## Background
Families with a home aquarium want to steer a small craft among their fish and bring back pictures. We need an infrared remote-controlled toy submarine with a camera, for children of eight and over. The three-channel, 38 kHz hand controller already exists. We are a toy maker that moulds plastics and assembles by hand. Our moulds may have two slides at most, and the line has no plastic welding.

## Goals
- Go ahead, turn, dive and surface in a tank of 200 x 200 mm with 150 mm of water.
- Reach 0.1 m/s.
- Come up by itself if the signal or the cells fail.
- Take stills and video straight ahead, of things 30 to 100 mm away, also in a dim tank. Files are read through a USB micro-B socket.
- Obey the controller from 5 m when at the surface.
- Run for 30 minutes on a set of cells, at 3 V and no more than 3 W.

## Constraints
- Size: at most 130 x 85 x 75 mm. Mass with cells: at most 165 g.
- Cells: two alkaline AA (13.5 to 14.5 mm across, 49.2 to 50.5 mm long), changed without tools.
- Protection of the electronics: IP67, in fresh water. Household screwdrivers must not open the way to them.
- Our bait arm weighs 3 g with food. It plugs in from below near the bow, into a socket of 2.2 x 6.2 mm, 4 mm deep.
- Any projecting part must survive a knock of 20 N.
- Standards: EN 71-1 and IEC 62115.
- Volume: 100,000 a year.
- Cost: 14 US dollars ex works, without controller and cells.

---

## What the tank and the cells ask for

- **Drag.** The frontal area, lamps included, is about 2,700 mm². At 0.1 m/s the dynamic pressure is 5 Pa, so with a blunt body's coefficient of 2 the drag is 5 x 0.0027 x 2 = 0.027 N.
- **Water pressure.** IP67 means 1 m of water, or 9.8 kPa.
- **Weight.** A submarine weighs what it displaces. Every cubic centimetre of air costs a gram of ballast.
- **Fingers and walls.** 20 N can land on whatever sticks out.

## Decisions

**1. The cells lie side by side.** End to end they add 50 mm and make a boat of some 165 mm. Side by side, their 15 mm bays stand 7.35 mm off the centreline and 4 mm below the axis. They reach √(7.35² + 4²) + 7.5 = 15.9 mm from the axis. That sets the stern opening, and the hull of 19.3 mm radius grows round it.

**2. A dry hull stands inside a flooded one.** A single dry hull of the same outline turns about 16 cm³ of water along the belly into air. The boat then weighs some 161 g before bow and sponsons are counted, and every outer seam must seal. So a plain round inner hull keeps boards and cells dry, and two 1.2 mm shells round it fill with water.

**3. It dives by thrust.** A ballast tank that is full when the cells die keeps the boat down. Instead the boat floats with about 2.4 g (0.024 N) in reserve, and a belly propeller pushes it under. The propeller draws water through a grille and drives it up out of two sponsons. By estimate it lifts 0.12 l/s, which presses the boat down with 0.05 N, or 0.036 N on cells at 2.4 V; this is to be tested. The 15 mm propeller has about 0.75 mm of clearance in its duct, because it rides on the inner hull and not on the duct.

**4. Two side thrusters steer it.** A rudder needs way on, and a 115 mm boat in a 200 mm tank has 85 mm of run. Two propellers 52 mm apart turn it on the spot. About the dive axis it sweeps 2 x √(60² + 34.8²) = 139 mm. The propellers are of opposite hand, so their torques cancel when both drive ahead.

**5. Direct drive with lip seals.** The cost aim rules out gearboxes and magnetic couplings. Each propeller is pressed on a 7 x 16 mm coreless motor whose own sintered bushes are the bearings.

| | Side | Dive |
|---|---|---|
| Stall, less 0.05 mN m for the seal | 0.1 A x 4.1 = 0.41, leaves 0.36 | 0.5 A x 1.9 = 0.95, leaves 0.90 |
| Running | 0.07 mN m at 4,900 rpm | 0.5 mN m at 6,300 rpm |
| Thrust (estimate) | 0.016 N each | 0.05 N down |

The seal takes about 0.12 mN m to break away, well under the stall torque. Two side thrusters give 0.032 N against 0.027 N of drag. A finger on a stalled side blade feels 0.36 / 6.3 = 0.06 N, so open guard rings are enough. One pod and one nose fit both sides, which saves two moulds.

**6. The inner hull is bonded.** We have no welding, and a gasket along a seam this long needs many more screws. One unbroken bead of adhesive sealant lies in a groove 1 x 1.1 mm, under a tongue 0.7 x 0.85 mm. It passes inboard of all six screws, so no screw hole leads inside. The price is that the boards cannot be serviced.

**7. The stern opens by hand.** The battery cover is a bayonet with a 20° turn, and its cage is the grip. It squeezes a 33 x 1.5 mm silicone ring by about 17 %. At 1 m the water presses it on with 9.8 kPa x π x 18.2² = 10 N. A snap-in cell door under it carries the springs and hides the USB socket.

**8. The windows.** The dome's flat window bears on a 17 x 1.5 mm ring, squeezed by a fifth, in front of a camera focused at 70 mm. The infrared receiver looks up through a second dome, which stands above the water when the boat floats. Two white LEDs in clear pods light the subject.

**9. Trim is adjustable.** Four steel ballast screws, 3.5 x 6.5 mm, enter from below. Each weighs about 0.86 g in water. Screws 9.5 mm long weigh 0.2 g more apiece and leave 1.6 g in reserve on cells of 23 g, but some makes weigh 24 g and would sink the boat: 1.6 - 2 = -0.4 g. The short screws leave 2.4 g, or 0.4 g on the heavy cells. With all four out the boat carries the 3 g arm: 2.4 + 3.4 - 3 = 2.8 g left, or 0.8 g on the heavy cells. So an owner can swap cells of 22.6 to 24 g without new trim, if weighed boats confirm this reserve.

**10. Wires.** Four outer pairs, for lamps and thrusters, meet a 2 x 4 pin header at the bottom of a cup, which is potted from outside. Inside, they and the dive motor's pair run to a ten-way plug. A six-way ribbon joins the boards. The switch cuts the supply to all drives, and the controller stops the motors after 60 s without a new command. By a shunt behind the switch it also measures the cells' current, and it switches the dive motor off if this stays above 3 / 3 = 1 A once the motors have had time to start. A fuse and a transistor guard against shorts and reversed cells.

## How the pieces are made

- **ABS, injection-moulded:** shells, inner hull, nose, bulkhead, cover, door, cell holder, knob and crank, thruster housings, motor cup, grille, lamp trims. Tall shut-offs lean 3 to 3.5°. Only the upper shell and the cover need two slides.
- **Clear polycarbonate, polished moulds:** both domes, lamp housings and lenses.
- **Acetal, injection-moulded:** three propellers, parted along the blades' pitch surface.
- **Nitrile, transfer-moulded:** three shaft seals, parted away from the sealing band.
- **Phosphor bronze strip, stamped and nickel-plated:** terminals and bridge. The springs are coiled steel.
- **Bought:** motors, camera, receiver, switch, connectors, header, LEDs, three silicone rings, stainless tapping screws. The two boards are FR4.

## Order of assembly

1. Fit seal and motor in each pod and press on the propeller while the motor's back can be supported. Pot the motor, cement the nose on and pot its wire passage.
2. Build the lamps. Cement lamps and thrusters to the lower shell.
3. Fit header, dive unit with its propeller, and cell holder with the lower board in the inner hull's bottom. Fit dome, knob and upper board in its top.
4. Close the halves with sealant and six screws. Plug in harness and camera through the bow and the ribbon through the stern, then bond nose and bulkhead. Test with air.
5. Solder the outer wires, whose loops let the hull lie alongside, to the header and pot them.
6. Lay the inner hull in the lower shell. Add upper shell, bow dome and six hull screws.
7. Fit cells, door, cover, grille and ballast screws. Trim in a tank, with cells of 24 g in.

In service the owner opens only the cover, door and grille, and takes out the four ballast screws to fit the bait arm.

## Check against the brief

- **Size:** met, 115 x 76.3 x 65.5 mm against 130 x 85 x 75 mm.
- **Mass:** met by estimate, about 145 g, which is also the nominal rating, against 165 g; to be confirmed on weighed boats.
- **Tank:** the 139 mm sweep fits in 200 mm and the 65.5 mm height in 150 mm. Handling and diving to be tested.
- **Speed:** to be tested; estimate 0.11 m/s, 5° bow-up. At 2.4 V about 0.11 x 2.4 / 3 = 0.09 m/s is left, so 0.1 m/s on run-down cells needs stronger side motors.
- **Comes up by itself:** to be tested. After a lost signal it can take 60 s to start. On cells of 24 g the reserve is 2.4 - 2 = 0.4 g, or 2.8 - 2 = 0.8 g with the bait arm on. It is used up at 24.2 g apiece, or 24.4 g with the arm, so the heaviest make on sale has to be weighed before release. Light cells make diving harder: below 22.4 g apiece, or 22.6 g with the arm, the reserve outgrows the 0.036 N that the dive propeller gives at 2.4 V. By this sum the boat then no longer dives, so the dive motor or its propeller must be changed to give more thrust.
- **Pictures, light, reading files by USB and 5 m reach:** to be tested.
- **Run time:** to be tested; 0.8 A for half an hour takes 0.4 Ah.
- **Power:** met when running, 0.8 A x 3 V = 2.4 W. All motors stalled draw 1.15 A, 3.45 W, which is over the limit for the moment they take to start. This miss stays open: the controller must ramp the motors up within 3 W, which isn't in the design yet. If all motors stay stalled, the controller switches the dive motor off. That leaves 1.15 - 0.5 = 0.65 A, or 1.95 W, and lets the boat rise. This cut-out is to be tested.
- **Cells without tools:** met; cover and door open by hand. The 15 mm bays take cells of 14.5 mm, and the springs press with 2.7 N on the shortest cell and 6.2 N on the longest.
- **IP67:** to be tested. The shaft seals are the parts that wear.
- **Closed to household screwdrivers:** met; the six hull screws have triangular recesses, and the bulkhead behind the cell door is bonded.
- **Bait arm:** socket met, 2.2 x 6.2 mm and 4 mm deep; diving and level trim with it to be tested. A full 3 g at the socket, 22 mm ahead of the centre of gravity, tips the bow down by 3 x 22 / (145 x 2.7) = 0.17, or some 10°. In water the arm weighs less than that, and a light one needs some of the ballast back before the boat dives.
- **20 N knock:** to be tested. The pylon's cemented seat should bear 90 N, but guard struts and lamp arms are slimmer: their stress under 20 N has to be worked out before release.
- **EN 71-1, IEC 62115:** to be tested.
- **Volume:** to be tested on the line. Moulded and stamped pieces suit it, but potting and sealant need curing time.
- **Moulds and line:** met; no mould has more than two slides, and no plastic is welded.
- **Cost:** not costed; parts and handwork have to be priced against the 14 dollars. Direct drive, shared thruster moulds and tapping screws serve it.

design.py (build123d, millimetres) builds the pieces and their assembly, and ends with product, the parts list, where each made piece names the folder of its shop programs. Its other words: bodies: what moves as one, the first standing still; joins: how the copies of a body hold; joints: a tree, each at 0 in the pose drawn; holds_by: the pair that keeps a setting, or hand, or load; stops: copies that meet at the end of a range; loops: pins that close a linkage; cables: drawn only; order: each copy with the way it comes from, and how far; show: about six seconds of the product at work; along: threaded on before the wire is fixed; in_place: wound, tied or threaded where it sits; yearly: how many are made in a year; spec: the ratings, loads, sizes and flows of such a product; turn: leaves its place by turning; drives: what moves each axis; tools: tool points with their payload; balances: it walks, flies, swims or balances. Part 1 of 3:

FILE: design.py
"""Infrared toy submarine with a camera: a flooded outer hull round a dry inner one, two side thrusters and a dive propeller."""
import functools
import math

from build123d import *


# Hull pieces have their origin on the hull's axis at the bow collar: x runs aft, port is -y. The boat lies with its stern toward +y.
AXIS_Z = 33.5
WALL = 1.2
CORNER_R, ROOT_R = 0.6, 0.4  # inside corners: between walls, and at the roots of ribs and bosses
SHUT_OFF = 3.5  # degrees from the pull, of the edges along which a mould's halves shut on each other
SIDES = (-1, 1)
UP = (Align.CENTER, Align.CENTER, Align.MIN)
DOWN = (Align.CENTER, Align.CENTER, Align.MAX)

# Outer hull
BARREL_R = 21.3
BORE_R = BARREL_R - WALL
COLLAR_R = 22.6
GROOVE_R = COLLAR_R - WALL
BOW_X, STERN_X = -1, 72
BARREL_X = (7, 65)
SEAM_Z = -1.5
PANEL_LINE_X = 56
STRAKE_ANGLE = 51
LUG_X, LUG_Y = (3.4, 68.2), 23
LUG_LENGTH, LUG_FACE, LUG_OUT, LUG_TOP, LUG_SLOPE = 7.2, 4.2, 25.9, 6.8, 18
LUG_FOOT = (-14, -8)  # bow, stern
LUG_FLOOR, LUG_PILOT = SEAM_Z + 1.3, 0.45
HATCH = [(16, 13.3), (22.3, 13.3), (24, 11), (24.4, 1), (23.4, -0.3), (16.2, -0.3), (11, 3.7), (10.6, 10.4)]
HATCH_DEPTH = 0.6
VENT_X, VENT_Z = (27, 53.4), (2.8, 8.9)
TOWER_X, TOWER_HALF, TOWER_FOOT = (8.8, 57), 8.5, 18.5
DECK_X, DECK_HALF, DECK_Z = (13.4, 56.4), 7.6, 26.2
AIR_SLOT_X, AIR_SLOT_HALF, AIR_SLOT_BOW, AIR_SLOT_WIDTH = 15.9, 4.4, 1.1, 1.8
TOWER_HOLE_X, TOWER_HOLE_PITCH, TOWER_HOLES, TOWER_HOLE_Z, TOWER_HOLE_D = 12.4, 7.4, 6, 21.4, 1.1
TOWER_BLEND = 1.2
PLINTH_TOP = 28
TOP_DOME_X, TOP_DOME_HALF, TOP_DOME_TOP, TOP_DOME_WALL = (22.4, 41), 4.6, 32, 1.05
KNOB_X, KNOB_D, KNOB_TOP = 50.4, 6.6, 30
UNLOCK_ANGLE = 20
BAYONET_WIDTH, BAYONET_STOP = 5.6, 2
CRADLE_X = (8.3, 63.7)

# Belly, sponsons and dive duct
SHOULDER = (21.1, -10)
KEEL, KEEL_X = (8.5, -29), (13, 63)
BELLY_ANGLE = math.degrees(math.atan2(SHOULDER[1] - KEEL[1], SHOULDER[0] - KEEL[0]))
DIVE_X = 38
SPONSON_LENGTH, SPONSON_Y, SPONSON_KNEE, SPONSON_BEVEL = 27, 27, (25, -13), 0.5
DIVE_FLOOR = (11, -31.7)
DUCT_R, DUCT_WALL, DUCT_TOP = 8.2, 1, -25
BAFFLE_X, BAFFLE_TOP, BAFFLE_NOTCH_Y = (DIVE_X - 13, DIVE_X + 13), -7, 10.1
GRILLE_BAR, GRILLE_BAR_DEPTH, GRILLE_HUB_R = 1, 1.1, 3.2
GRILLE_HOOKS, GRILLE_BARB, GRILLE_BACK = (45, 135), 0.5, 55  # the hooks stand in pairs at these angles
HOOK_WIDTH, HOOK_THICKNESS = 4, 1  # of the grille and the cell door, halfway along their taper
DRAINS, DRAIN_D = [(16.2, -6.2), (16.2, 6.2), (60, 0)], 2
BALLAST = [(x, side * 4.4) for x in (22.1, 56.5) for side in SIDES]
BAIT_SOCKET_X, BAIT_SOCKET = 15.4, (2.2, 6.2)

# Bow
DOME_R, DOME_WALL, DOME_CENTRE_X, WINDOW_X = 20.3, 1.4, -0.6, -17
WINDOW_R = 11.2
DOME_VENT = (6.4, 3.2)
WELL_Z, WELL_MOUTH_X, WELL_FLOOR_X, BOW_BOSS_X = 16.2, -12.8, -5.8, -4.5
BOW_RING = (17, 1.5)  # silicone O-ring, bore x cord
BOW_GROOVE_X = WINDOW_X + DOME_WALL + 0.8 * BOW_RING[1]
LENS_D, LENS_X, CAMERA_SEAT_X = 7.4, -14.6, -9
GATE_FLAT_Z = GROOVE_R - 0.7  # a flat on top of the lens surround's flange leaves room for the stub of its gate
CAMERA_BODY, CAMERA_POCKET = 8.5, 2.6  # across the square body, and the depth of its pocket

# Inner hull
INNER_R, INNER_X = 19.3, (1.7, 67.9)
DRY_R = INNER_R - WALL
SPIGOT_R, SPIGOT_BORE_R = 17, 15.9  # of the nose and the bulkhead
NOSE_END_X, BULKHEAD_X = 5.2, (62.6, 72.2)
KEY_WIDTH, KEY_LENGTH = 2, 1.2  # clocks the nose and the bulkhead
SEALANT_X, SEALANT_Y, SEALANT_DETOUR_R = (3, 65), 18, 1.8  # the sealant's line: round each spigot, along each side, and inboard of each screw
SEALANT_GROOVE, SEALANT_TONGUE = (1, 1.1), (0.7, 0.85)  # width and depth
INNER_SCREWS = [(10.5 + 24 * k, side * 17.7) for k in range(3) for side in SIDES]
INNER_FLOOR, INNER_BOSS_DEPTH = 1.3, 6.3
TRUNK_X, TRUNK_HALF, TRUNK_TOP = (21.2, 54.7), 5.8, 23.7
GLAND_FLOOR, GLAND_FOOT, GLAND_TOP, GLAND_R, STEM_D, STEM_PLAY = 21.7, 20.6, 24.8, 2.85, 4, 0.08
HEADER_X, HEADER_Z, HEADER_BODY, HEADER_PITCH, HEADER_PIN = 15.5, -13.6, (8, 4, 1.5), 2, (0.5, 2.8)  # pin header 2 x 4; a pin's side, and its length beyond the body
HEADER_PINS = [(HEADER_X + HEADER_PITCH * (k - 1.5), HEADER_PITCH / 2) for k in range(4)]  # on each side: the lamp's pair, then the thruster's
CUP_SEAT_Z = -16.8

# Cells and contacts; AA (IEC LR6) is 13.5 to 14.5 across and 49.2 to 50.5 long
CELL_Y, CELL_Z, CELL_BAY_R, CELL_CRADLE_R, CELL_LENGTH = 7.35, -4, 7.5, 7.27, 50.3
CELL_X = 9.2  # brings the centre of gravity under the centre of buoyancy
HOLDER_EARS = [(x, side * 15.9) for x in (23, 48) for side in SIDES]
SHELF_Z, SHELF_HALF, STOP_WALL_X, TERMINAL_SCREW_X = 3.6, 10.9, CELL_X - 3.8, CELL_X - 6.5
STRIP, LEAF_WIDTH, BEND_R = 0.3, 5, 0.9
TERMINAL_LEGS, TERMINAL_BENDS, TERMINAL_TAIL = (7.7, 6.2, 2.5), (-75, -15), 4
RAMP_HALF, RAMP_Z, RAMP_TOP = 0.9, -3.1, 2  # the rib behind each terminal, and the heights between which it slopes
SPRING_WIRE, SPRING_D, SPRING_COILS, SPRING_FREE, SPRING_FITTED = 0.6, 5.2, 5, 8.6, 6.5  # 2.7 N a mm: 2.7 N on the shortest cell, 6.2 N on the longest
PLUG_X, PLUG_R, PEG_D = CELL_X + CELL_LENGTH + SPRING_FITTED + STRIP, 4.2, 3.5
BRIDGE_WIDTH, BRIDGE_CORNER, BRIDGE_HOLE_D = 7, 2, PEG_D + 0.3
CELL_CRADLE_X = (21.5, 30, 46, 55)

# Stern
STERN_RING = (33, 1.5)  # silicone O-ring, bore x cord, stretched 3 % on the bulkhead
RING_GROOVE_X, RING_LIP_R = (69.3, 71.3), 17.9  # between the inner hull's neck and the bulkhead's lip
BULKHEAD_FACE_X = 67.9
DOOR_X = BULKHEAD_X[1] + 0.4  # the cell springs hold the door this far off the bulkhead, against the cover's ribs
DOOR_SKIRT, DOOR_LIFT, DOOR_GRIP = 4.2, 2.3, (14, 5.2)  # the door rises by its lift until the springs are slack
DOOR_HOOK_R, DOOR_HOOK_ANGLE, DOOR_BARB = 14.8, 100, 0.5
DOOR_CATCH_X = BULKHEAD_FACE_X - WALL - DOOR_LIFT
COVER_R, COVER_X, COVER_RIBS = 19.9, 68.2, 8
GATE_FLAT_Y = 19.5  # a flat on the cover's starboard side keeps the stub of its gate 0.6 from the collar
SHOULDER_X, TAIL_X = 79.5, 87
CAGE_R, CAGE_BORE_R, CAGE_RING_WIDTH, CAGE_STRUT = 16.2, 14.4, 3, 3.2
CAGE_RING_X = (87.5, 96.5)  # both rings on the hull's axis and within the boat's length

# Boards
BOARD = 1
LOWER_BOARD_X, LOWER_BOARD_HALF, LOWER_BOARD_Z = (10, 66.4), 13, 6.5
LOWER_BOARD_HOLES = [(21.5, 0), (59, 0)]
UPPER_BOARD_X, UPPER_BOARD_HALF, UPPER_BOARD_Z = (14, 60.5), 11, 11.5
UPPER_BOARD_HOLES = [(22.5, 7.4), (56.5, -7.4)]
UPPER_BOARD_RESTS = [(22.5, -8), (51, 8)]
BOARD_HOLE_D = 2
USB_Y, USB_WINDOW = -2.5, (8.6, 3.8)  # USB micro-B
CRANK_REACH, SWITCH_TRAVEL = 4, 2
SWITCH_X = KNOB_X - CRANK_REACH
KNOB_SWING = 2 * math.degrees(math.atan(SWITCH_TRAVEL / 2 / CRANK_REACH))
RECEIVER_X, LEG_PITCH, SWITCH_PITCH = 28.5, 2.54, 2.5
BATTERY_PADS = [(12.5, side * 10.5) for side in SIDES]
SOCKET_DEPTH, SOCKET_HEIGHT, PLUG_OUT = 4.25, 2.9, 2  # JST SH, 1 mm pitch
HARNESS_X, RIBBON_X, RIBBON_Y = UPPER_BOARD_X[0] + 0.8, 59.7, (7.2, 3.5)  # the sockets' mouths; the ribbon's y on the lower and the upper board
CAMERA_SOCKET_X = LOWER_BOARD_X[0] + 1

# Drives; each motor has its origin on its front face
MOTOR_D, MOTOR_LENGTH, SHAFT_D, SHAFT_LENGTH = 7, 16, 1, 5.4
SEAL_D, SEAL_LENGTH, SEAL_LIP_D, NOSE_LENGTH = 4, 1.2, 0.85, 2.2
HUB_D, HUB_LENGTH, HUB_GAP, BLADE_HEIGHT = 3.2, 3.6, 0.4, 3
SIDE_PROP = (12.6, 5)  # diameter and pitch
DIVE_PROP = (15, 13)
BLADES, BLADE_THICKNESS = 3, 0.9
DIVE_MOTOR_Z = -26.4
POD_Y, POD_Z, POD_R = 26, -18.5, 5.5
POD_X, POD_JOINT_X, POD_WAIST_X, POD_MOTOR_X = 52, 66, 71, 88.5
PYLON_X, PYLON_HALF, POD_WIRE_X = (54.6, 65.4), 3.6, 59.4
PYLON_TAIL_X, PYLON_TAIL_HALF, PYLON_SPIGOT, PYLON_PAD = 71.2, 3, (4.6, 3.4), 0.3  # the pad stands this far proud of the belly
PYLON_TOP = (POD_Y - SHOULDER[0]) * math.sin(math.radians(BELLY_ANGLE)) + (SHOULDER[1] - POD_Z) * math.cos(math.radians(BELLY_ANGLE)) - PYLON_PAD - 0.03
POD_FIN_X, POD_FIN_R = 56.5, 7
GUARD_RINGS = ((76.5, 79.3, 5.9, 6.9), (95, 98, 7.75, 8.8))  # from x, to x, inner and outer radius; a cone of 3 degrees leads from the first into the bore of the second
STRUT_WIDTH, WEB_WIDTH = (1.4, 2.3), (1.35, 0.95)

# Lamps; their z leans outward with the arm
LAMP_Y, LAMP_Z, LAMP_LEAN = 28.7, -24, 30
HOOD = [(3.3, 7, 7), (12, 8.2, 7), (29, 8.2, 7), (40, 7.4, 7), (46.5, 5.8, 6), (49.6, 4.2, 3.8), (50.6, 3, 1.6)]  # x, half width, height
LAMP_WALL, LAMP_FRONT_X, LAMP_LENS_X, LAMP_LENS_R, LAMP_SPIGOT_R = 1.1, 10, 7.5, 5.7, 4
LED_X, LED_LEG, LED_WELL_X = 14, 4, 21.5
TRIM_HALF, COMB_X, COMB_PITCH, COMB_HOLE = 2.9, 9, 1.8, 1.25
ARM_X, ARM_TOP, ARM_END = (13.4, 23), 7.2, 8.3
ARM_ROOT_Z = -12.4
LAMP_RIBS = (12.6, 24, 28.4)
LAMP_WIRE_X, LAMP_WINDOW, LAMP_VENT_X = sum(ARM_X) / 2, (6, 3.3), (30.5, 42)

# Screws
HULL_SCREW = (2, 6)  # diameter and length
HULL_PILOT, HULL_CLEAR, HULL_WELL = 1.6, 2.2, 3.8
SMALL_SCREW_D, SMALL_PILOT, SMALL_CLEAR = 1.7, 1.35, 1.9
INNER_SCREW_LENGTH = 6
BALLAST_SCREW, BALLAST_PILOT = (3.5, 6.5), 2.8  # short enough for the boat to float on cells of 24 g


# ---------------------------------------------------------------- sketches

def outline(points, plane=Plane.XY):
    with BuildSketch(plane) as sketch:
        Polygon(*points, align=None)
    return sketch.sketch


def rounded(points, radii, plane=Plane.XY):
    """An outline whose corners {point: radius} are rounded."""
    with BuildSketch(plane) as sketch:
        Polygon(*points, align=None)
        for corner, radius in radii.items():
            fillet(vertices().sort_by_distance((*corner, 0))[0], radius)
    return sketch.sketch


def plan(x0, x1, half, z, corner=0, y=0, plane=Plane.XY):
    """A rectangle at height z; with corner = half, an oval."""
    with BuildSketch(plane.offset(z)) as sketch:
        with Locations(((x0 + x1) / 2, y)):
            if corner >= half:
                SlotOverall(x1 - x0, 2 * half)
            elif corner:
                RectangleRounded(x1 - x0, 2 * half, corner)
            else:
                Rectangle(x1 - x0, 2 * half)
    return sketch.sketch


def oval(x0, x1, half, z):
    return plan(x0, x1, half, z, half)


def tongue(x, y, d, z):
    """A round end about (x, y) that runs out to the nearer side of the hull."""
    with BuildSketch(Plane.XY.offset(z)) as sketch:
        with Locations((x, y + math.copysign(4, y))):
            SlotCenterToCenter(8, d, rotation=90)
    return sketch.sketch


def closed(profile):
    """A profile (x, radius) closed along its axis."""
    return [(profile[0][0], 0), *profile, (profile[-1][0], 0)]


def mirrored(profile):
    return [*profile, *((x, -r) for x, r in reversed(profile))]


def lean(height):
    """How far a shut-off steps aside over that height."""
    return height * math.tan(math.radians(SHUT_OFF))


def about_x(angle):
    """A plane through the hull's axis, whose y points outward at that angle from starboard."""
    return Plane(Location((0, 0, 0), (angle, 0, 0)))


def lamp_place(side):
    return Location((0, side * LAMP_Y, LAMP_Z), (-side * LAMP_LEAN, 0, 0))


def pod_place(side):
    return Location((0, side * POD_Y, POD_Z), (side * BELLY_ANGLE, 0, 0))


# ---------------------------------------------------------------- outer hull

def barrel_profile():
    front, rear = BARREL_X
    return [(BOW_X, BORE_R), (BOW_X + 0.5, COLLAR_R - 0.9), (BOW_X + 1.4, COLLAR_R), (front - 0.8, COLLAR_R), (front - 0.2, COLLAR_R - 0.5), (front, BARREL_R),
            (PANEL_LINE_X - 0.25, BARREL_R), (PANEL_LINE_X, BARREL_R - 0.2), (PANEL_LINE_X + 0.25, BARREL_R),
            (rear - 0.4, BARREL_R), (rear - 0.2, COLLAR_R - 0.6), (rear + 0.4, COLLAR_R), (STERN_X - 0.5, COLLAR_R), (STERN_X - 0.15, COLLAR_R - 0.35), (STERN_X, BORE_R)]


def bore_profile():
    """A groove in each collar, for the nose's flange and the cover's lugs, and two cradles for the inner hull"""
    seat, pad = INNER_R + 0.05, BORE_R - 0.4
    return [(BOW_X - 20, BORE_R), (0.35, BORE_R), (0.5, GROOVE_R), (5.4, GROOVE_R), (5.6, BORE_R),
            (CRADLE_X[0] - 0.7, BORE_R), (CRADLE_X[0] - 0.4, seat), (CRADLE_X[0] + 0.4, seat), (CRADLE_X[0] + 0.6, pad), (25, pad), (26, BORE_R),
            (CRADLE_X[1] - 0.7, BORE_R), (CRADLE_X[1] - 0.4, seat), (CRADLE_X[1] + 0.4, seat), (CRADLE_X[1] + 0.7, BORE_R),
            (66.2, BORE_R), (66.4, GROOVE_R), (STERN_X - 1.4, GROOVE_R), (STERN_X - 1.25, BORE_R), (STERN_X + 20, BORE_R)]


def collar_fittings(up):
    """What stands in the collars' grooves of the upper (1) or lower (-1) shell, the notch that lets a bayonet lug in, and the gaps in the cradles"""
    open_y = GROOVE_R * math.sin(math.radians(UNLOCK_ANGLE)) + BAYONET_WIDTH / 2 * math.cos(math.radians(UNLOCK_ANGLE))
    with BuildPart() as fillings:
        for x in LUG_X:
            for side in SIDES:
                backing = [(side * (BORE_R + 0.08), -3 * up), (side * (BORE_R - 0.1), 10 * up), (side * LUG_OUT, 10 * up), (side * LUG_OUT, -3 * up)]
                extrude(outline(backing, Plane.YZ.offset(x)), 3.2, both=True)
        with Locations(*[(LUG_X[1], up * y, up * GROOVE_R) for y in (BAYONET_WIDTH / 2 + 0.05 + BAYONET_STOP / 2, -open_y - BAYONET_STOP / 2)]):
            Box(5.6, BAYONET_STOP, 12)
        Cylinder(BORE_R, 4 * STERN_X, rotation=(0, 90, 0), mode=Mode.SUBTRACT)
    with BuildPart() as notch:
        with Locations((STERN_X, -up * (open_y + 4) / 2, up * GROOVE_R)):
            Box(3.4, open_y - 4, 12)
        Cylinder(GROOVE_R, 4 * STERN_X, rotation=(0, 90, 0), mode=Mode.INTERSECT)
    with BuildPart() as gaps:  # they let water into the grooves and air out
        for x0, x1 in ((CRADLE_X[0] - 1, CRADLE_X[0] + 5), (CRADLE_X[1] - 1, CRADLE_X[1] + 1)):
            loft([plan(x0, x1, 2.6, up * (INNER_R - 1)), plan(x0, x1, 2.5, up * COLLAR_R)], ruled=True)
        Cylinder(BORE_R - 0.02, 4 * STERN_X, rotation=(0, 90, 0), mode=Mode.INTERSECT)
    return fillings.part, [notch.part, *gaps.part.solids()]


def lug(x, side, z):
    """A screw lug with slanting flanks, from the seam to that height."""
    def section(at, less):
        flank = [(LUG_LENGTH / 2 - less, BORE_R - 4), (LUG_LENGTH / 2 - less, COLLAR_R - 1), (LUG_FACE / 2 - less, LUG_OUT - less)]
        with BuildSketch(Plane.XY.offset(at)) as sketch:
            Polygon(*[(x + dx, side * y) for dx, y in (*flank, *((-dx, y) for dx, y in reversed(flank)))], align=None)
            fillet(vertices().filter_by(lambda v: abs(v.Y) > LUG_OUT - 1), 0.6)
        return sketch.sketch

    with BuildPart() as body:
        loft([section(SEAM_Z, 0), section(z, 0.12)], ruled=True)
        with Locations(Location((x, side * LUG_Y, LUG_TOP), (-side * LUG_SLOPE, 0, 0))):
            Box(12, 12, 6, align=UP, mode=Mode.SUBTRACT)
    return body.part


def tower(inset):
    """The tower's body, or with an inset the room inside it."""
    def level(x, half, z, more):
        with BuildSketch(Plane.XY.offset(z)) as sketch:
            Polygon((x[0] + more, inset - half), (x[1] - inset, inset - half), (x[1] - inset, half - inset), (x[0] + more, half - inset), align=None)
            fillet(sketch.vertices().group_by(Axis.X)[-1], 3.2 - inset)
        return sketch.sketch

    with BuildPart() as body:
        loft([level(TOWER_X, TOWER_HALF, TOWER_FOOT, 1.2 * inset), level(DECK_X, DECK_HALF, DECK_Z - inset, 0.6 * inset)], ruled=True)
        fillet(body.edges().group_by(Axis.Z)[-1].sort_by(Axis.X)[0], 5 - inset)
        if inset:
            extrude(level(TOWER_X, TOWER_HALF, TOWER_FOOT, 1.2 * inset), 2, dir=(0, 0, -1))
        else:
            fillet([e for e in body.edges() if e.bounding_box().min.Z > TOWER_FOOT + 5 and abs(e.center().Y) > 6], 0.7)
    return body.part


def tower_blend(side):
    """The hollow between the tower's flank and the barrel."""
    slope = (TOWER_HALF - DECK_HALF) / (DECK_Z - TOWER_FOOT)
    z = math.sqrt((BARREL_R + TOWER_BLEND) ** 2 - (TOWER_HALF + TOWER_BLEND - 0.2) ** 2)
    y = TOWER_HALF - slope * (z - TOWER_FOOT) + TOWER_BLEND
    sunk = BARREL_R / (BARREL_R + TOWER_BLEND) - 0.01
    with BuildPart() as blend:
        with BuildSketch(Plane.YZ.offset(TOWER_X[0] + 1.4)):
            Polygon(*[(side * a, b) for a, b in ((y, z), (y - TOWER_BLEND - 0.3, z), (y - TOWER_BLEND - 0.3, sunk * z), (sunk * y, sunk * z))], align=None)
            with Locations((side * y, z)):
                Circle(TOWER_BLEND + 0.03, mode=Mode.SUBTRACT)
        extrude(amount=TOWER_X[1] - TOWER_X[0] - 4.8)
    return blend.part


@functools.cache
def upper_room():
    fillings, openings = collar_fittings(1)
    with BuildPart() as room:
        revolve(outline(closed(bore_profile())), Axis.X, 180)
        extrude(outline(mirrored(bore_profile())), 1 - SEAM_Z, dir=(0, 0, -1))
        add(fillings, mode=Mode.SUBTRACT)
        add(openings)
        add(tower(WALL))
    return room.part


def make_upper_shell():
    with BuildPart(mode=Mode.PRIVATE) as hatch:
        for side in SIDES:
            extrude(outline(HATCH, Plane.XZ.offset(side * 15)), 8, dir=(0, -side, 0), taper=-2)
        Cylinder(BARREL_R - HATCH_DEPTH, 2 * STERN_X, rotation=(0, 90, 0), mode=Mode.SUBTRACT)
    with BuildPart() as shell:
        revolve(outline(closed(barrel_profile())), Axis.X, 180)
        extrude(outline(mirrored(barrel_profile())), -SEAM_Z, dir=(0, 0, -1))
        for side in SIDES:  # a shallow groove marks the strake along each shoulder
            strake = Plane(Location((0, 0, 0), (side * (90 - STRAKE_ANGLE), 0, 0)))
            loft([plan(BARREL_X[0] + 0.5, BARREL_X[1] - 0.9, 0.35, BARREL_R - 0.25, plane=strake), plan(BARREL_X[0] + 0.1, BARREL_X[1] - 0.5, 0.75, BARREL_R + 0.1, plane=strake)], ruled=True, mode=Mode.SUBTRACT)
        add(hatch.part, mode=Mode.SUBTRACT)
        add(tower(0))
        for side in SIDES:
            add(tower_blend(side))
        x0, x1 = TOP_DOME_X
        loft([oval(x0 - 4, x1 + 2.6, 6.6, DECK_Z - 0.2), oval(x0 - 1.5, x1 + 1.2, 5.8, PLINTH_TOP)], ruled=True)  # plinth
        loft([plan(34, 36.4, 7.1, DECK_Z - 0.2), plan(34.6, 35.8, 6, PLINTH_TOP - 0.3)], ruled=True)  # its buttresses
        add([lug(x, side, LUG_TOP + 1.5) for x in LUG_X for side in SIDES])
        pips = [(STERN_X - 1.5, -COLLAR_R * math.sin(a), COLLAR_R * math.cos(a) - 0.3) for a in (0, math.radians(UNLOCK_ANGLE))]
        with Locations(*pips, (KNOB_X - KNOB_D / 2 - 1.1, 0, DECK_Z - 0.3)):  # marks for the cover and the switch
            Cone(0.7, 0.4, 1, align=UP)
        add(upper_room(), mode=Mode.SUBTRACT)
        loft([oval(x0 - 0.1, x1 + 0.1, TOP_DOME_HALF + 0.1, DECK_Z - 2), oval(x0 - 0.2, x1 + 0.2, TOP_DOME_HALF + 0.2, PLINTH_TOP + 1)], ruled=True, mode=Mode.SUBTRACT)
        with BuildSketch(Plane.XY.offset(DECK_Z - 4)):
            SlotArc(Edge.make_three_point_arc((AIR_SLOT_X + AIR_SLOT_BOW, -AIR_SLOT_HALF), (AIR_SLOT_X, 0), (AIR_SLOT_X + AIR_SLOT_BOW, AIR_SLOT_HALF)), AIR_SLOT_WIDTH)
            with Locations((KNOB_X, 0)):
                Circle(KNOB_D / 2 + 0.2)
        extrude(amount=5, mode=Mode.SUBTRACT)
        with Locations(*[(TOWER_HOLE_X + TOWER_HOLE_PITCH * k, side * TOWER_HALF, TOWER_HOLE_Z) for k in range(TOWER_HOLES) for side in SIDES]):  # air holes in the tower's flanks
            Cylinder(TOWER_HOLE_D / 2, 4, rotation=(90, 0, 0), mode=Mode.SUBTRACT)
        for side in SIDES:  # upper vents
            flank = Plane.XZ if side < 0 else Plane.XZ.offset(-40)
            inner, outer = (17.5, 22) if side < 0 else (22.5, 18)
            middle, half = sum(VENT_Z) / 2, (VENT_Z[1] - VENT_Z[0]) / 2
            loft([plan(VENT_X[0] + 1, VENT_X[1] - 5, half - 0.25, inner, y=middle, plane=flank), plan(*VENT_X, half, outer, y=middle, plane=flank)], ruled=True, mode=Mode.SUBTRACT)
        with Locations(*[(x, side * LUG_Y, LUG_FLOOR) for x in LUG_X for side in SIDES]):
            Cone(HULL_WELL / 2 - 0.05, HULL_WELL / 2 + 0.08, 12, align=UP, mode=Mode.SUBTRACT)
            Cylinder(HULL_CLEAR / 2, 4, mode=Mode.SUBTRACT)
            with Locations((0, 0, SEAM_Z - LUG_FLOOR)):  # takes the lower lug's pilot
                Cone(1.8, 1.5, LUG_PILOT, align=UP, mode=Mode.SUBTRACT)
    return shell.part


def belly(inset):
    """The hull under the seam with its sponsons, or with an inset the room inside."""
    top = SEAM_Z + bool(inset)
    slant = inset / math.sin(math.radians(BELLY_ANGLE)) - inset / math.tan(math.radians(BELLY_ANGLE))
    front, rear = BARREL_X[0] + 0.1 + inset, BARREL_X[1] - 0.5 - inset
    corner, sponson_corner = (0.8, 0.8) if inset else (1.6, 1.5)
    with BuildPart() as body:
        loft([plan(front, rear, BARREL_R - 0.02 - inset, top, corner),
              plan(front + 0.2, rear - 0.2, SHOULDER[0] - inset, SHOULDER[1] + 0.3 * inset, corner),
              plan(KEEL_X[0] + inset, KEEL_X[1] - inset, KEEL[0] - slant, KEEL[1] + inset, corner)], ruled=True)
        if inset:
            fillet(edges().group_by(Axis.Z)[0], CORNER_R)
        half = SPONSON_LENGTH / 2 - inset
        rim = [(0, top)] if inset else [(SPONSON_BEVEL, top), (0, top - SPONSON_BEVEL)]
        loft([*(plan(DIVE_X - half + less, DIVE_X + half - less, SPONSON_Y - inset - less, z, sponson_corner - less) for less, z in rim),
              plan(DIVE_X - half + 0.1, DIVE_X + half - 0.1, SPONSON_Y - 0.1 - inset, SEAM_Z - 1.5, sponson_corner),
              plan(DIVE_X - half + 0.7, DIVE_X + half - 0.7, SPONSON_KNEE[0] - inset, SPONSON_KNEE[1] + 0.4 * inset, sponson_corner),
              plan(DIVE_X - half + 2, DIVE_X + half - 2, DIVE_FLOOR[0] - 0.5 * inset, DIVE_FLOOR[1] + inset, sponson_corner)], ruled=True)
        if inset:
            fillet(edges().group_by(Axis.Z)[0], CORNER_R)
    return body.part


def grille_hooks(profile, root, tip):
    """Four strips of a ring about the duct's axis, whose width goes from root to tip (half width, z)."""
    with BuildPart(mode=Mode.PRIVATE) as strips:
        for angle in GRILLE_HOOKS:
            loft([plan(-2 * DUCT_R, 2 * DUCT_R, half, z, plane=Plane(Rotation(0, 0, angle))) for half, z in (root, tip)], ruled=True)
    with BuildPart() as hooks:
        revolve(outline(profile, Plane.XZ), Axis.Z)
        add(strips.part, mode=Mode.INTERSECT)
    return hooks.part


@functools.cache
def lower_room():
    fillings, openings = collar_fittings(-1)
    floor, duct = DIVE_FLOOR[1], DUCT_R + DUCT_WALL
    slot = [(duct + 0.08, floor), (duct + HOOK_THICKNESS + 0.9, floor), (duct + HOOK_THICKNESS + 1, floor + 2), (duct + 0.08 * (1 - 2 / (DUCT_TOP - floor)), floor + 2)]
    root = (3.1, WALL)
    boss = rounded([(0, 0), (3.6, 0), (3.6, WALL), root, (2.95, BALLAST_SCREW[1]), (0, BALLAST_SCREW[1])], {root: ROOT_R}, Plane.XZ)
    with BuildPart(mode=Mode.PRIVATE) as ballast_boss:
        revolve(boss, Axis.Z)
    with BuildPart() as room:
        revolve(outline(closed(bore_profile())), Axis.X, -180)
        add(fillings, mode=Mode.SUBTRACT)
        add(openings)
        add(belly(WALL))
        for x in BAFFLE_X:  # the baffles carry the inner hull, and send the dive propeller's water up through the sponsons
            loft([plan(x - 0.7, x + 0.7, BARREL_R, floor), plan(x - 0.45, x + 0.45, BARREL_R, BAFFLE_TOP)], ruled=True, mode=Mode.SUBTRACT)
            fillet(edges(Select.NEW).filter_by(lambda e: e.center().Z < BAFFLE_TOP - 0.1), ROOT_R)
        revolve(outline(closed([(BAFFLE_X[0] - 2, INNER_R + 0.05), (BAFFLE_X[1] + 2, INNER_R + 0.05)])), Axis.X, -180)
        for side in SIDES:  # the thrusters' wires lie in these notches
            extrude(plan(BAFFLE_X[0] - 2, BAFFLE_X[1] + 2, 0.9, -18.4, y=side * BAFFLE_NOTCH_Y), 3, taper=-2)
        with Locations((DIVE_X, 0, floor)):
            Cone(duct + 0.08, duct, DUCT_TOP - floor, align=UP, mode=Mode.SUBTRACT)
        fillet(edges(Select.NEW), ROOT_R)
        with Locations((DIVE_X, 0, 0)):  # slots for the grille's hooks
            add(grille_hooks(slot, (HOOK_WIDTH / 2 + 0.4, floor), (HOOK_WIDTH / 2 + 0.45, floor + 2)))
        with Locations(*[(x, y, KEEL[1]) for x, y in BALLAST]):
            add(ballast_boss.part, mode=Mode.SUBTRACT)
        with Locations((DIVE_X, 0, DUCT_TOP)):  # leads the propeller into the duct
            Cone(DUCT_R - 0.05, DUCT_R + 0.35, 0.6, align=DOWN)
        x0, x1, half = BAIT_SOCKET_X - BAIT_SOCKET[0] / 2 - 1, BAIT_SOCKET_X + BAIT_SOCKET[0] / 2 + 1, BAIT_SOCKET[1] / 2 + 1
        loft([plan(x0 - 3, x1 + 0.1, half + 0.1, KEEL[1]), plan(x0 - 3, x1, half, KEEL[1] + 4)], ruled=True, mode=Mode.SUBTRACT)
    return room.part


def lamp_window(side):
    """An upright opening in the slanting belly behind the arm, for the lamp's wires and the air"""
    at, (length, width) = (lamp_place(side) * Pos(0, -side * 14.4, 1.6)).position, LAMP_WINDOW
    with BuildPart() as window:
        extrude(plan(LAMP_WIRE_X - length / 2 - 0.08, LAMP_WIRE_X + length / 2 + 0.08, width / 2 + 0.08, at.Z - 5, y=at.Y), 10, taper=0.7)
        extrude(plan(LAMP_WIRE_X - length / 2 - 0.12, LAMP_WIRE_X + length / 2 + 0.12, 1.3, at.Z - 1, y=at.Y + side * width / 2), 3, taper=0.7)  # blunts its upper edge
    return window.part


def pylon_pad(side):
    """The flat seat of a thruster's pylon, which runs on over the stern collar"""
    upper, lower = ((pod_place(side) * Pos(0, side * y, PYLON_TOP + 0.03)).position for y in (PYLON_HALF, -PYLON_HALF))
    section = [(upper.Y, upper.Z), (lower.Y, lower.Z), (lower.Y - side * 4, lower.Z), (lower.Y - side * 4, SEAM_Z), (upper.Y + side * 0.12, SEAM_Z)]
    with BuildPart() as pad:
        extrude(outline(section, Plane.YZ.offset(PYLON_X[0] + 0.8)), PYLON_TAIL_X - PYLON_X[0] - 0.6, dir=(1, 0, 0))
    return pad.part


def pylon_window(side, section=((-1, 0), (1, 0), (1, 1), (-1, 1))):
    """It takes the pylon's spigot, square to the belly. The section's corners run from -1 to 1 up the belly, and from 0 outside it to 1 inside"""
    (length, width), across = PYLON_SPIGOT, Plane(pod_place(side) * Plane.YZ.offset(POD_WIRE_X).location)
    with BuildPart() as window:
        extrude(outline([(side * y * (width / 2 + 0.05), PYLON_TOP + 0.03 + z * (PYLON_PAD + WALL + 0.02)) for y, z in section], across), length / 2 + 0.05, both=True)
    return window.part


def arm_web(side):
    """The top of the lamp's arm where it runs forward into the bow lug."""
    with BuildSketch(Plane(lamp_place(side)).offset(ARM_TOP - 0.1)) as sketch:
        Polygon(*[(x, -side * (ARM_END + y)) for x, y in ((LUG_X[0] + 1.5, 1.6), (ARM_X[0] + 0.8, 0.3), (ARM_X[0] + 0.8, 7.7), (LUG_X[0] + 1.5, 7.7))], align=None)
    return sketch.sketch


def arm_channel(side):
    """The hollow of the lamp's arm, which takes the hood's spigot"""
    with BuildPart() as channel:
        loft([plan(ARM_X[0] + wall, ARM_X[1] - wall, 3, z, y=-side * (ARM_END + 2.1)) for wall, z in ((WALL, -LAMP_WALL - 0.1), (WALL + 0.15, ARM_TOP - WALL))], ruled=True)
        fillet(edges().group_by(Axis.Z)[-1], CORNER_R)
    return lamp_place(side) * channel.part


def make_lower_shell():
    with BuildPart(mode=Mode.PRIVATE) as hollows:  # the bow lugs are cored out from below
        for side in SIDES:
            half, y = LUG_FACE / 2 - WALL, side * (LUG_OUT - WALL - 4.1)
            extrude(plan(LUG_X[0] - half - 0.25, LUG_X[0] + half + 0.25, 4, LUG_FOOT[0], y=y), LUG_FOOT[1] - LUG_FOOT[0] - 0.3, taper=1)
        Cylinder(COLLAR_R + 0.05, 2 * STERN_X, rotation=(0, 90, 0), mode=Mode.SUBTRACT)
    with BuildPart() as shell:
        revolve(outline(closed(barrel_profile())), Axis.X, -180)
        split(bisect_by=Plane.XY.offset(SEAM_Z), keep=Keep.BOTTOM)
        add(belly(0))
        for side in SIDES:
            add([lug(x, side, foot) for x, foot in zip(LUG_X, LUG_FOOT)])
            add(pylon_pad(side))
            # The lamp's arm: a channel that opens downward, under a pad that leans the other way than the belly
            arm, y, half = Plane(lamp_place(side)), -side * (ARM_END + 4), 4
            loft([plan(ARM_X[0] + 0.2, ARM_X[1] - 0.2, half, -LAMP_WALL, y=y, plane=arm), plan(*ARM_X, half, ARM_TOP - 0.8, y=y, plane=arm), plan(ARM_X[0] + 0.6, ARM_X[1] - 0.6, half, ARM_TOP, y=y, plane=arm)], ruled=True)
            extrude(arm_web(side), WALL, dir=-arm.z_dir)
            fillet(edges(Select.NEW).filter_by(lambda e: abs(e.center().X - ARM_X[0]) < 0.2).sort_by(SortBy.LENGTH)[-1], ROOT_R)  # under the web
            pad = ((SEAM_Z, BORE_R, BARREL_R + 0.02), (ARM_ROOT_Z, BORE_R - 3.5, BARREL_R + 0.15))
            loft([plan(BARREL_X[0] - 1, ARM_X[1] + lean(z - ARM_ROOT_Z), (outer - inner) / 2, z, y=side * (inner + outer) / 2) for z, inner, outer in pad], ruled=True)
            add(arm_channel(side), mode=Mode.SUBTRACT)
        add([lower_room(), *hollows.part.solids()], mode=Mode.SUBTRACT)
        with Locations((DIVE_X, 0, DIVE_FLOOR[1])):  # dive duct
            Cone(DUCT_R + 0.08, DUCT_R, DUCT_TOP - DIVE_FLOOR[1], align=UP, mode=Mode.SUBTRACT)
        with Locations(*[(x, side * LUG_Y, SEAM_Z) for x in LUG_X for side in SIDES]):
            Cone(1.68, 1.38, LUG_PILOT, align=UP)  # pilot
            with Locations((0, 0, LUG_PILOT)):
                Cone(HULL_PILOT / 2 - 0.03, HULL_PILOT / 2 + 0.03, 5.8, align=DOWN, mode=Mode.SUBTRACT)
        with Locations(*[(x, y, KEEL[1]) for x, y in BALLAST]):
            Cone(BALLAST_PILOT / 2 + 0.04, BALLAST_PILOT / 2 - 0.06, BALLAST_SCREW[1], align=UP, mode=Mode.SUBTRACT)
        with Locations(*[(x, y, KEEL[1]) for x, y in DRAINS]):  # flood and drain the bays beyond the baffles
            Cylinder(DRAIN_D / 2, WALL, align=UP, mode=Mode.SUBTRACT)
        x0, x1, half = BAIT_SOCKET_X - BAIT_SOCKET[0] / 2, BAIT_SOCKET_X + BAIT_SOCKET[0] / 2, BAIT_SOCKET[1] / 2
        loft([plan(x0 - 0.05, x1 + 0.05, half + 0.05, KEEL[1]), plan(x0, x1, half, KEEL[1] + 4)], ruled=True, mode=Mode.SUBTRACT)  # socket for the bait arm
        for side in SIDES:
            add([pylon_window(side), lamp_window(side)], mode=Mode.SUBTRACT)
    return shell.part


def grille_flank(z):
    """Half the width of a hook and of its notch at that height, and the height: the mould's halves shut on each other along their flanks."""
    return HOOK_WIDTH / 2 + lean(DUCT_TOP + AXIS_Z - 3 - z), z


def grille_notches(top):
    """The mould reaches the barbs through these notches, which the duct's rim covers"""
    inner, front = DUCT_R + DUCT_WALL + 0.12, DUCT_R - 1.1
    return grille_hooks([(front, 0), (inner + 0.1, 0), (inner, top), (front + lean(top), top)], grille_flank(0), grille_flank(top))


def make_dive_grille():
    """Four hooks pass through the floor outside the duct and catch its rim, 2 N each. Their backs stand at 55 degrees to the pull: a nail under one edge takes it off with some 12 N."""
    top, edge, duct = DIVE_FLOOR[1] + AXIS_Z, DUCT_TOP + AXIS_Z + 0.02, DUCT_R + DUCT_WALL
    inner, outer, crest, rise = duct + 0.12, duct + 0.12 + HOOK_THICKNESS, duct - GRILLE_BARB, 1 / math.tan(math.radians(GRILLE_BACK))
    hook = [(inner + 0.06, top), (outer + 0.15, top), (outer, edge + 2), (inner + 0.2, edge + 2), (crest, edge + 0.65), (crest, edge + rise * GRILLE_BARB), (inner, edge - rise * (inner - duct))]
    half = DIVE_FLOOR[0]
    with BuildPart() as grille:
        loft([plan(less - half, half - less, half - less, z, 2.5 - less) for less, z in ((0.7, 0), (0, 0.5), (0.02, top))], ruled=True)
        with BuildSketch():
            Circle(DUCT_R + 0.1)
            Circle(GRILLE_HUB_R, mode=Mode.SUBTRACT)
            with PolarLocations(0, 2, angular_range=180):
                Rectangle(3 * DUCT_R, GRILLE_BAR, mode=Mode.SUBTRACT)
            Circle(GRILLE_HUB_R - GRILLE_BAR)
        extrude(amount=top, mode=Mode.SUBTRACT)
        with Locations((0, 0, GRILLE_BAR_DEPTH)):  # room for the blades, in a frame that is deep enough to keep the hooks stiff
            Cone(DUCT_R + 0.15, DUCT_R + 0.2, top - GRILLE_BAR_DEPTH, align=UP, mode=Mode.SUBTRACT)
        add(grille_notches(edge), mode=Mode.SUBTRACT)
        add(grille_hooks(hook, grille_flank(top), grille_flank(edge + 2)))
    return grille.part


# ---------------------------------------------------------------- bow

def cap(radius, x):
    """Half the section of a ball about the dome's centre, flat at x in front and cut off at the collar."""
    def across(at):
        return at, math.sqrt(radius ** 2 - (at - DOME_CENTRE_X) ** 2)

    with BuildSketch() as sketch:
        with BuildLine():
            ThreePointArc(across(x), across(x / 2), across(BOW_X - 0.05))
            Polyline(across(BOW_X - 0.05), (BOW_X - 0.05, 0), (x, 0), across(x))
        make_face()
    return sketch.sketch


@functools.cache
def dome_room():
    bore = DOME_R - DOME_WALL
    with BuildPart() as room:
        revolve(cap(bore, WINDOW_X + DOME_WALL), Axis.X)
        revolve(outline(closed([(BOW_X - 1, bore - 0.03), (2, bore + 0.1)])), Axis.X)
        for up in SIDES:  # the screw wells stand in it
            well = Plane(origin=(0, 0, up * WELL_Z), x_dir=(0, 0, up), z_dir=(1, 0, 0))
            loft([plan(-3.05, 9, 3.05, WINDOW_X, 3.05, plane=well), plan(-2.9, 9, 2.9, BOW_BOSS_X, 2.9, plane=well)], ruled=True, mode=Mode.SUBTRACT)
            # a notch in the rim: water comes in by the lower one, air leaves by the upper
            loft([plan(1.5, 6, DOME_VENT[0] / 2, BOW_X - DOME_VENT[1], plane=well), plan(1.5, 6, DOME_VENT[0] / 2 + 0.1, BOW_X + 1.5, plane=well)], ruled=True)
    return room.part


def make_bow_dome():
    rim = BOW_X - 0.05
    with BuildPart(mode=Mode.PRIVATE) as chin:  # a raised band round the lower part
        revolve(cap(DOME_R + 0.5, WINDOW_X + 0.3), Axis.X)
        with Locations((-10.6, 0, 4.6)):
            Box(10, 50, 30, align=(Align.MAX, Align.CENTER, Align.MAX), mode=Mode.INTERSECT)
        revolve(outline(closed([(WINDOW_X, WINDOW_R + 1.6), (-10, WINDOW_R + 1.6)])), Axis.X, mode=Mode.SUBTRACT)
        revolve(outline([(-12, 17.7), (-10.2, 17.75), (-10.2, 22), (-12, 22)]), Axis.X, mode=Mode.SUBTRACT)
    with BuildPart() as dome:
        revolve(cap(DOME_R, WINDOW_X + 0.4), Axis.X)
        revolve(outline([(WINDOW_X + 0.6, WINDOW_R - 0.3), (WINDOW_X, WINDOW_R), (WINDOW_X, WINDOW_R + 1), (WINDOW_X + 0.5, WINDOW_R + 1.8), (WINDOW_X + 1.6, WINDOW_R + 1.9)]), Axis.X)  # ring round the window
        add(chin.part)
        for z in (6, -7):  # brow and sill across the window
            reach = math.sqrt((WINDOW_R + 0.5) ** 2 - z * z)
            extrude(outline([(WINDOW_X + 0.5, z - 0.6), (WINDOW_X + 0.1, z - 0.2), (WINDOW_X + 0.1, z + 0.2), (WINDOW_X + 0.5, z + 0.6)], Plane.XZ), reach, both=True)
        for angle in (34, 78, 102, 146):  # ribs that run back to the rim
            meridian = Plane(Location((DOME_CENTRE_X, 0, 0), (angle, 0, 0)))
            section = Plane(origin=meridian.origin, x_dir=meridian.y_dir, z_dir=(1, 0, 0))
            revolve(outline([(DOME_R - 0.3, -0.9), (DOME_R + 0.45, 0), (DOME_R - 0.3, 0.9)], section), Axis(meridian.origin, meridian.z_dir), 31)
        split(bisect_by=Plane.YZ.offset(rim), keep=Keep.BOTTOM)
        revolve(outline(closed([(rim - 1.1, DOME_R + 0.4), (rim, DOME_R + 0.6), (rim, BORE_R - 0.1), (rim + 0.9, BORE_R - 0.1), (rim + 1.2, BORE_R - 0.4)])), Axis.X)  # rim and pilot
        for start in (-22, 158):  # a wider tab at each side
            revolve(outline([(rim - 1.1, DOME_R), (rim - 1.1, DOME_R + 1.17), (rim, DOME_R + 1.2), (rim, DOME_R)], Plane(Location((0, 0, 0), (start + 10, 0, 0)))), Axis.X, 24)
        for up in SIDES:
            with Locations(Plane.YZ.offset(WELL_MOUTH_X)), Locations((0, up * WELL_Z)):
                Cone(2.95, 3.1, 8, align=UP)
        add(dome_room(), mode=Mode.SUBTRACT)
        with Locations(Plane.YZ.offset(WELL_FLOOR_X)), Locations((0, WELL_Z), (0, -WELL_Z)):
            Cone(HULL_WELL / 2 + 0.1, HULL_WELL / 2 - 0.03, 12, align=DOWN, mode=Mode.SUBTRACT)
            Cylinder(HULL_CLEAR / 2, 4, mode=Mode.SUBTRACT)
    return dome.part


def nose_room():
    return [(CAMERA_SEAT_X, LENS_D / 2 + 0.03), (CAMERA_SEAT_X, 4.8), (-11.9, 4.9), (-13.2, 7.2), (-13.2, 10.4), (-12.3, 11.5), (-2.4, 11.9), (0.1, SPIGOT_BORE_R - 0.1), (NOSE_END_X, SPIGOT_BORE_R)]


def spigot_key(end, way, play=0):
    """A key under the end of a spigot, which it enters in that direction along x; with play, the notch for it"""
    half = KEY_WIDTH / 2 + play
    flank = [(end - way * 0.3, half + 3 * play), (end + way * 0.4, half), (end + way * (KEY_LENGTH - 0.4), half), (end + way * (KEY_LENGTH + 3 * play), half - 0.3 * (not play))]
    with BuildPart() as key:
        extrude(outline(mirrored(flank), Plane.XY.offset(-SPIGOT_R - 0.3)), SPIGOT_R - SPIGOT_BORE_R + 0.3 + 10 * play, dir=(0, 0, 1))
    return key.part


def make_lens_surround():
    """The black nose of the inner hull: it carries the camera and the front silicone ring, on which the dome's window bears."""
    tip, ring = WINDOW_X + DOME_WALL + 0.05, BOW_RING[0] / 2
    front = [(-13.3, LENS_D / 2 + 0.09), (tip + 0.25, 7.3), (tip + 0.25, ring - 0.15), (BOW_GROOVE_X, ring - 0.1), (BOW_GROOVE_X, ring + 1.75), (tip, ring + 1.8), (tip, ring + 2.7), (-12.8, 12.7), (-3.7, 13.05)]
    steps = [point for k in range(3) for point in ((-3.5 + 1.3 * k, 14.8 + 1.75 * k), (-2.4 + 1.3 * k, 14.9 + 1.75 * k))]
    flange = [(0.55, 18.5), (0.55, GROOVE_R - 0.2), (INNER_X[0], GROOVE_R - 0.2), (INNER_X[0], SPIGOT_R), (NOSE_END_X - 0.5, SPIGOT_R - 0.05), (NOSE_END_X, SPIGOT_R - 0.4)]
    with BuildPart() as nose:
        corners = {front[-1]: CORNER_R, steps[1]: CORNER_R, steps[3]: CORNER_R, flange[0]: ROOT_R, flange[3]: 0.3, front[3]: 0.3, front[4]: 0.3}
        revolve(rounded(front + steps + flange + nose_room()[::-1], corners), Axis.X)
        with Locations(*[(0, side * (BORE_R + 1.75), 0) for side in SIDES]):  # flats that clock it in the collar
            Box(8, 4, 30, mode=Mode.SUBTRACT)
        with Locations((0, 0, GATE_FLAT_Z)):
            Box(8, 30, 4, align=UP, mode=Mode.SUBTRACT)
        add(spigot_key(NOSE_END_X, -1, 0.05), mode=Mode.SUBTRACT)
        half, mouth = CAMERA_BODY / 2 + 0.03, CAMERA_SEAT_X + CAMERA_POCKET
        loft([plan(-half - more, half + more, half + more, x, 1.7, plane=Plane.YZ) for more, x in ((1.15, -13.25), (1, mouth))], ruled=True)
        loft([plan(-half - more, half + more, half + more, x, 0.6, plane=Plane.YZ) for more, x in ((0, CAMERA_SEAT_X), (0.01, mouth - 0.5), (0.3, mouth))], ruled=True, mode=Mode.SUBTRACT)
        revolve(outline(closed([(tip, front[0][1]), front[0], nose_room()[0]])), Axis.X, mode=Mode.SUBTRACT)
        with Locations(Plane.YZ.offset(BOW_BOSS_X)), Locations((0, WELL_Z), (0, -WELL_Z)):
            Cone(1.9, 2, 4.2, align=UP)
            with Locations((0, 0, 4.2)):
                Cone(1.85, 1.75, INNER_X[0] - BOW_BOSS_X - 4.2, align=UP)
            Cylinder(HULL_PILOT / 2, 5.4, align=UP, mode=Mode.SUBTRACT)
    return nose.part


# ---------------------------------------------------------------- inner hull

def inner_profile():
    """Its neck at the stern is the front wall of the stern ring's groove."""
    (bow, stern), neck = INNER_X, RING_GROOVE_X[0]
    return closed([(bow, SPIGOT_R), (bow + 0.1, INNER_R), (stern - 0.1, INNER_R), (stern, RING_LIP_R + 0.1), (neck - 0.03, RING_LIP_R + 0.1), (neck, SPIGOT_R)])

def dry_profile(rib=0):
    """At each end a seat for a spigot, with a groove all round that keeps its sealant; a rib of that height stops the bulkhead."""
    seat, stop = SPIGOT_R + 0.05, BULKHEAD_X[0]
    bow, stern = ([(x - 0.6, seat), (x - 0.45, SEALANT_Y), (x + 0.45, SEALANT_Y), (x + 0.6, seat)] for x in SEALANT_X)
    step = [(stop - 1.3, DRY_R), (stop - 1, seat - rib), (stop - 0.03, seat - rib)] if rib else [(stop - 0.6, DRY_R)]
    return closed([(INNER_X[0] - 20, seat + 0.25), (INNER_X[0] + 0.05, seat + 0.25), (INNER_X[0] + 0.3, seat), *bow, (NOSE_END_X + 0.2, seat), (NOSE_END_X + 0.8, DRY_R),
                   *step, (stop, seat), *stern, (RING_GROOVE_X[0] + 20, seat)])


def sealant_line(width, short=0):
    """The band in the seam that joins the two round grooves. It passes inboard of every screw, so that the screws stand in the water."""
    def inside(more):
        with BuildSketch() as region:
            with Locations((sum(SEALANT_X) / 2, 0)):
                Rectangle(SEALANT_X[1] - SEALANT_X[0] - 2 * short, 2 * (SEALANT_Y + more))
            for x, y in INNER_SCREWS:
                add(tongue(x, y, 2 * (SEALANT_DETOUR_R - more), 0), mode=Mode.SUBTRACT)
        return region.sketch

    with BuildSketch() as band:
        add(inside(width / 2))
        add(inside(-width / 2), mode=Mode.SUBTRACT)
    return band.sketch


def seam_ledges(up, inner):
    """They widen the seam's faces inward to that y."""
    with BuildPart() as ledges:
        for side in SIDES:
            loft([plan(NOSE_END_X + 0.1, BULKHEAD_X[0] - 0.5, 1.5 + more, z, y=side * (inner + 1.5)) for more, z in ((0, 0), (0.1, up * 9))], ruled=True)
    return ledges.part


@functools.cache
def inner_top_room():
    with BuildPart() as room:
        revolve(outline(dry_profile()), Axis.X, 180)
        add(seam_ledges(1, SEALANT_Y - 0.8), mode=Mode.SUBTRACT)
        x0, x1, half = TRUNK_X[0] + WALL, TRUNK_X[1] - WALL, TRUNK_HALF - WALL + 0.05
        loft([oval(x0 - 0.25, x1 + 0.25, half + 0.2, 16), oval(x0 - 0.1, x1 + 0.1, half + 0.06, GLAND_FOOT)], ruled=True)
        loft([oval(x0 - 0.1, KNOB_X - 3.9, half + 0.06, GLAND_FOOT), oval(x0 - 0.05, KNOB_X - 4, half, TRUNK_TOP - WALL)], ruled=True)
        for side in SIDES:  # stops for the switch crank
            loft([plan(SWITCH_X - 1.2, SWITCH_X - 0.2, 1.5, 16.8, y=side * 4.87), plan(SWITCH_X - 1.28, SWITCH_X - 0.12, 1.58, TRUNK_TOP, y=side * 4.87)], ruled=True, mode=Mode.SUBTRACT)
        for x, y in INNER_SCREWS:
            loft([tongue(x, y, 5.5, 0), tongue(x, y, 6, 14)], ruled=True, mode=Mode.SUBTRACT)
        with Locations(*[(x, y, UPPER_BOARD_Z + BOARD) for x, y in UPPER_BOARD_HOLES]):
            Cone(1.7, 1.8, 6, align=UP, mode=Mode.SUBTRACT)
        with Locations(*[(x, y, UPPER_BOARD_Z + BOARD) for x, y in UPPER_BOARD_RESTS]):
            Cone(0.8, 0.9, 6, align=UP, mode=Mode.SUBTRACT)
    return room.part


def make_inner_hull_top():
    with BuildPart() as top:
        revolve(outline(inner_profile()), Axis.X, 180)
        loft([oval(TRUNK_X[0] - 0.2, TRUNK_X[1] + 0.2, TRUNK_HALF + 0.2, 17), oval(*TRUNK_X, TRUNK_HALF, TRUNK_TOP)], ruled=True)
        with Locations((KNOB_X, 0, TRUNK_TOP)):  # the knob's upper bearing
            Cone(GLAND_R + 1.1, GLAND_R + 1, GLAND_TOP - TRUNK_TOP, align=UP)
        extrude(sealant_line(SEALANT_TONGUE[0], 0.8), SEALANT_TONGUE[1], dir=(0, 0, -1))
        for side in SIDES:  # stepped ribs behind the vents
            for z in (3.8, 5.4, 7):
                y = math.sqrt(INNER_R ** 2 - z * z)
                step = [(side * (y - 0.6), z - 2), (side * (y + 0.25), z - 2), (side * (y + 0.2), z), (side * (y - 0.6), z)]
                extrude(outline(step, Plane.YZ.offset(VENT_X[0])), VENT_X[1] - VENT_X[0], dir=(1, 0, 0))
        add(inner_top_room(), mode=Mode.SUBTRACT)
        extrude(oval(TOP_DOME_X[0] - 0.05, TOP_DOME_X[1] + 0.05, TOP_DOME_HALF + 0.05, TRUNK_TOP - WALL), WALL, mode=Mode.SUBTRACT)
        for x, y in INNER_SCREWS:
            loft([tongue(x, y, 3.6, INNER_FLOOR), tongue(x, y, 4, 14)], ruled=True, mode=Mode.SUBTRACT)
        with Locations(*INNER_SCREWS):
            Cylinder(SMALL_CLEAR / 2, 4, mode=Mode.SUBTRACT)
        with Locations(*[(x, y, UPPER_BOARD_Z + BOARD) for x, y in UPPER_BOARD_HOLES]):
            Cone(SMALL_PILOT / 2 + 0.025, SMALL_PILOT / 2 - 0.025, 4, align=UP, mode=Mode.SUBTRACT)
        with Locations((KNOB_X, 0, GLAND_FLOOR)):  # gland for an O-ring 4 x 1
            Cylinder(GLAND_R, 4, align=UP, mode=Mode.SUBTRACT)
            Cylinder(STEM_D / 2 + STEM_PLAY, 4, mode=Mode.SUBTRACT)
        with Locations((KNOB_X, 0, GLAND_TOP)):
            Cone(GLAND_R, GLAND_R + 0.25, 0.3, align=DOWN, mode=Mode.SUBTRACT)
    return top.part


def header_plan(more, z, corner=0):
    """The header's outline, with so much more all round."""
    length, width, _ = HEADER_BODY
    return plan(HEADER_X - length / 2 - more, HEADER_X + length / 2 + more, width / 2 + more, z, corner)


@functools.cache
def inner_bottom_room():
    boss = 2 * SEALANT_DETOUR_R + SEALANT_GROOVE[0] + 1.4
    with BuildPart() as room:
        revolve(outline(dry_profile(0.8)), Axis.X, -180)
        loft([header_plan(1.9, -INNER_R), header_plan(0.95, HEADER_Z + 1)], ruled=True, mode=Mode.SUBTRACT)
        fillet(edges(Select.NEW), CORNER_R)
        for x in CELL_CRADLE_X:
            for side in SIDES:
                loft([plan(x - 0.7, x + 0.7, 5, -INNER_R, y=side * 8.5), plan(x - 0.55, x + 0.55, 4.8, CELL_Z - 3.5, y=side * 8.5)], ruled=True, mode=Mode.SUBTRACT)
            fillet(edges().filter_by(lambda e: abs(e.center().X - x) < 0.8 and abs(math.hypot(e.center().Y, e.center().Z) - DRY_R) < 0.02 and e.length > 5 and abs(e.center().Y) > 5), ROOT_R)
        with Locations(*[(DIVE_X, side * CELL_Y, CELL_Z) for side in SIDES]):
            Cylinder(CELL_CRADLE_R, CELL_LENGTH, rotation=(0, 90, 0))
        with Locations(*[(x + 0.3, side * CELL_Y, CELL_Z) for x in CELL_CRADLE_X for side in SIDES]):  # ramps lift a cell's nose onto each rib
            Cone(CELL_CRADLE_R - 0.1, CELL_CRADLE_R + 0.7, 1, rotation=(0, 90, 0))
        add([seam_ledges(-1, SEALANT_Y - 1.3), spigot_key(NOSE_END_X, -1), spigot_key(BULKHEAD_X[0], 1)], mode=Mode.SUBTRACT)
        for x, y in INNER_SCREWS:
            loft([tongue(x, y, boss, 0), tongue(x, y, boss + 0.25, -13)], ruled=True, mode=Mode.SUBTRACT)
        for x, y in HOLDER_EARS:
            loft([tongue(x, y + math.copysign(0.4, y), 3.05, 0), tongue(x, y + math.copysign(0.4, y), 3.3, -12)], ruled=True, mode=Mode.SUBTRACT)
        with Locations((DIVE_X, 0, CUP_SEAT_Z)):
            Cone(6, 5.9, 3, align=DOWN, mode=Mode.SUBTRACT)
        loft([header_plan(0.04, HEADER_Z), header_plan(0.15, HEADER_Z + 1)], ruled=True)
    return room.part


def wire_well():
    """A cup that opens outward, with the header for its floor: the eight outer wires are soldered and potted in it once the hull is shut."""
    with BuildPart() as well:
        loft([header_plan(-0.4, HEADER_Z, ROOT_R), header_plan(0.8, -INNER_R - 0.1, CORNER_R)], ruled=True)
    return well.part


def cup_seat():
    with BuildPart() as seat:
        with Locations((DIVE_X, 0, CUP_SEAT_Z)):
            Cone(MOTOR_D / 2 + 1.17, MOTOR_D / 2 + 1.22, 3, align=DOWN)
            Cone(MOTOR_D / 2 + 1.15, MOTOR_D / 2 + 1.5, 0.35, align=DOWN)
    return seat.part
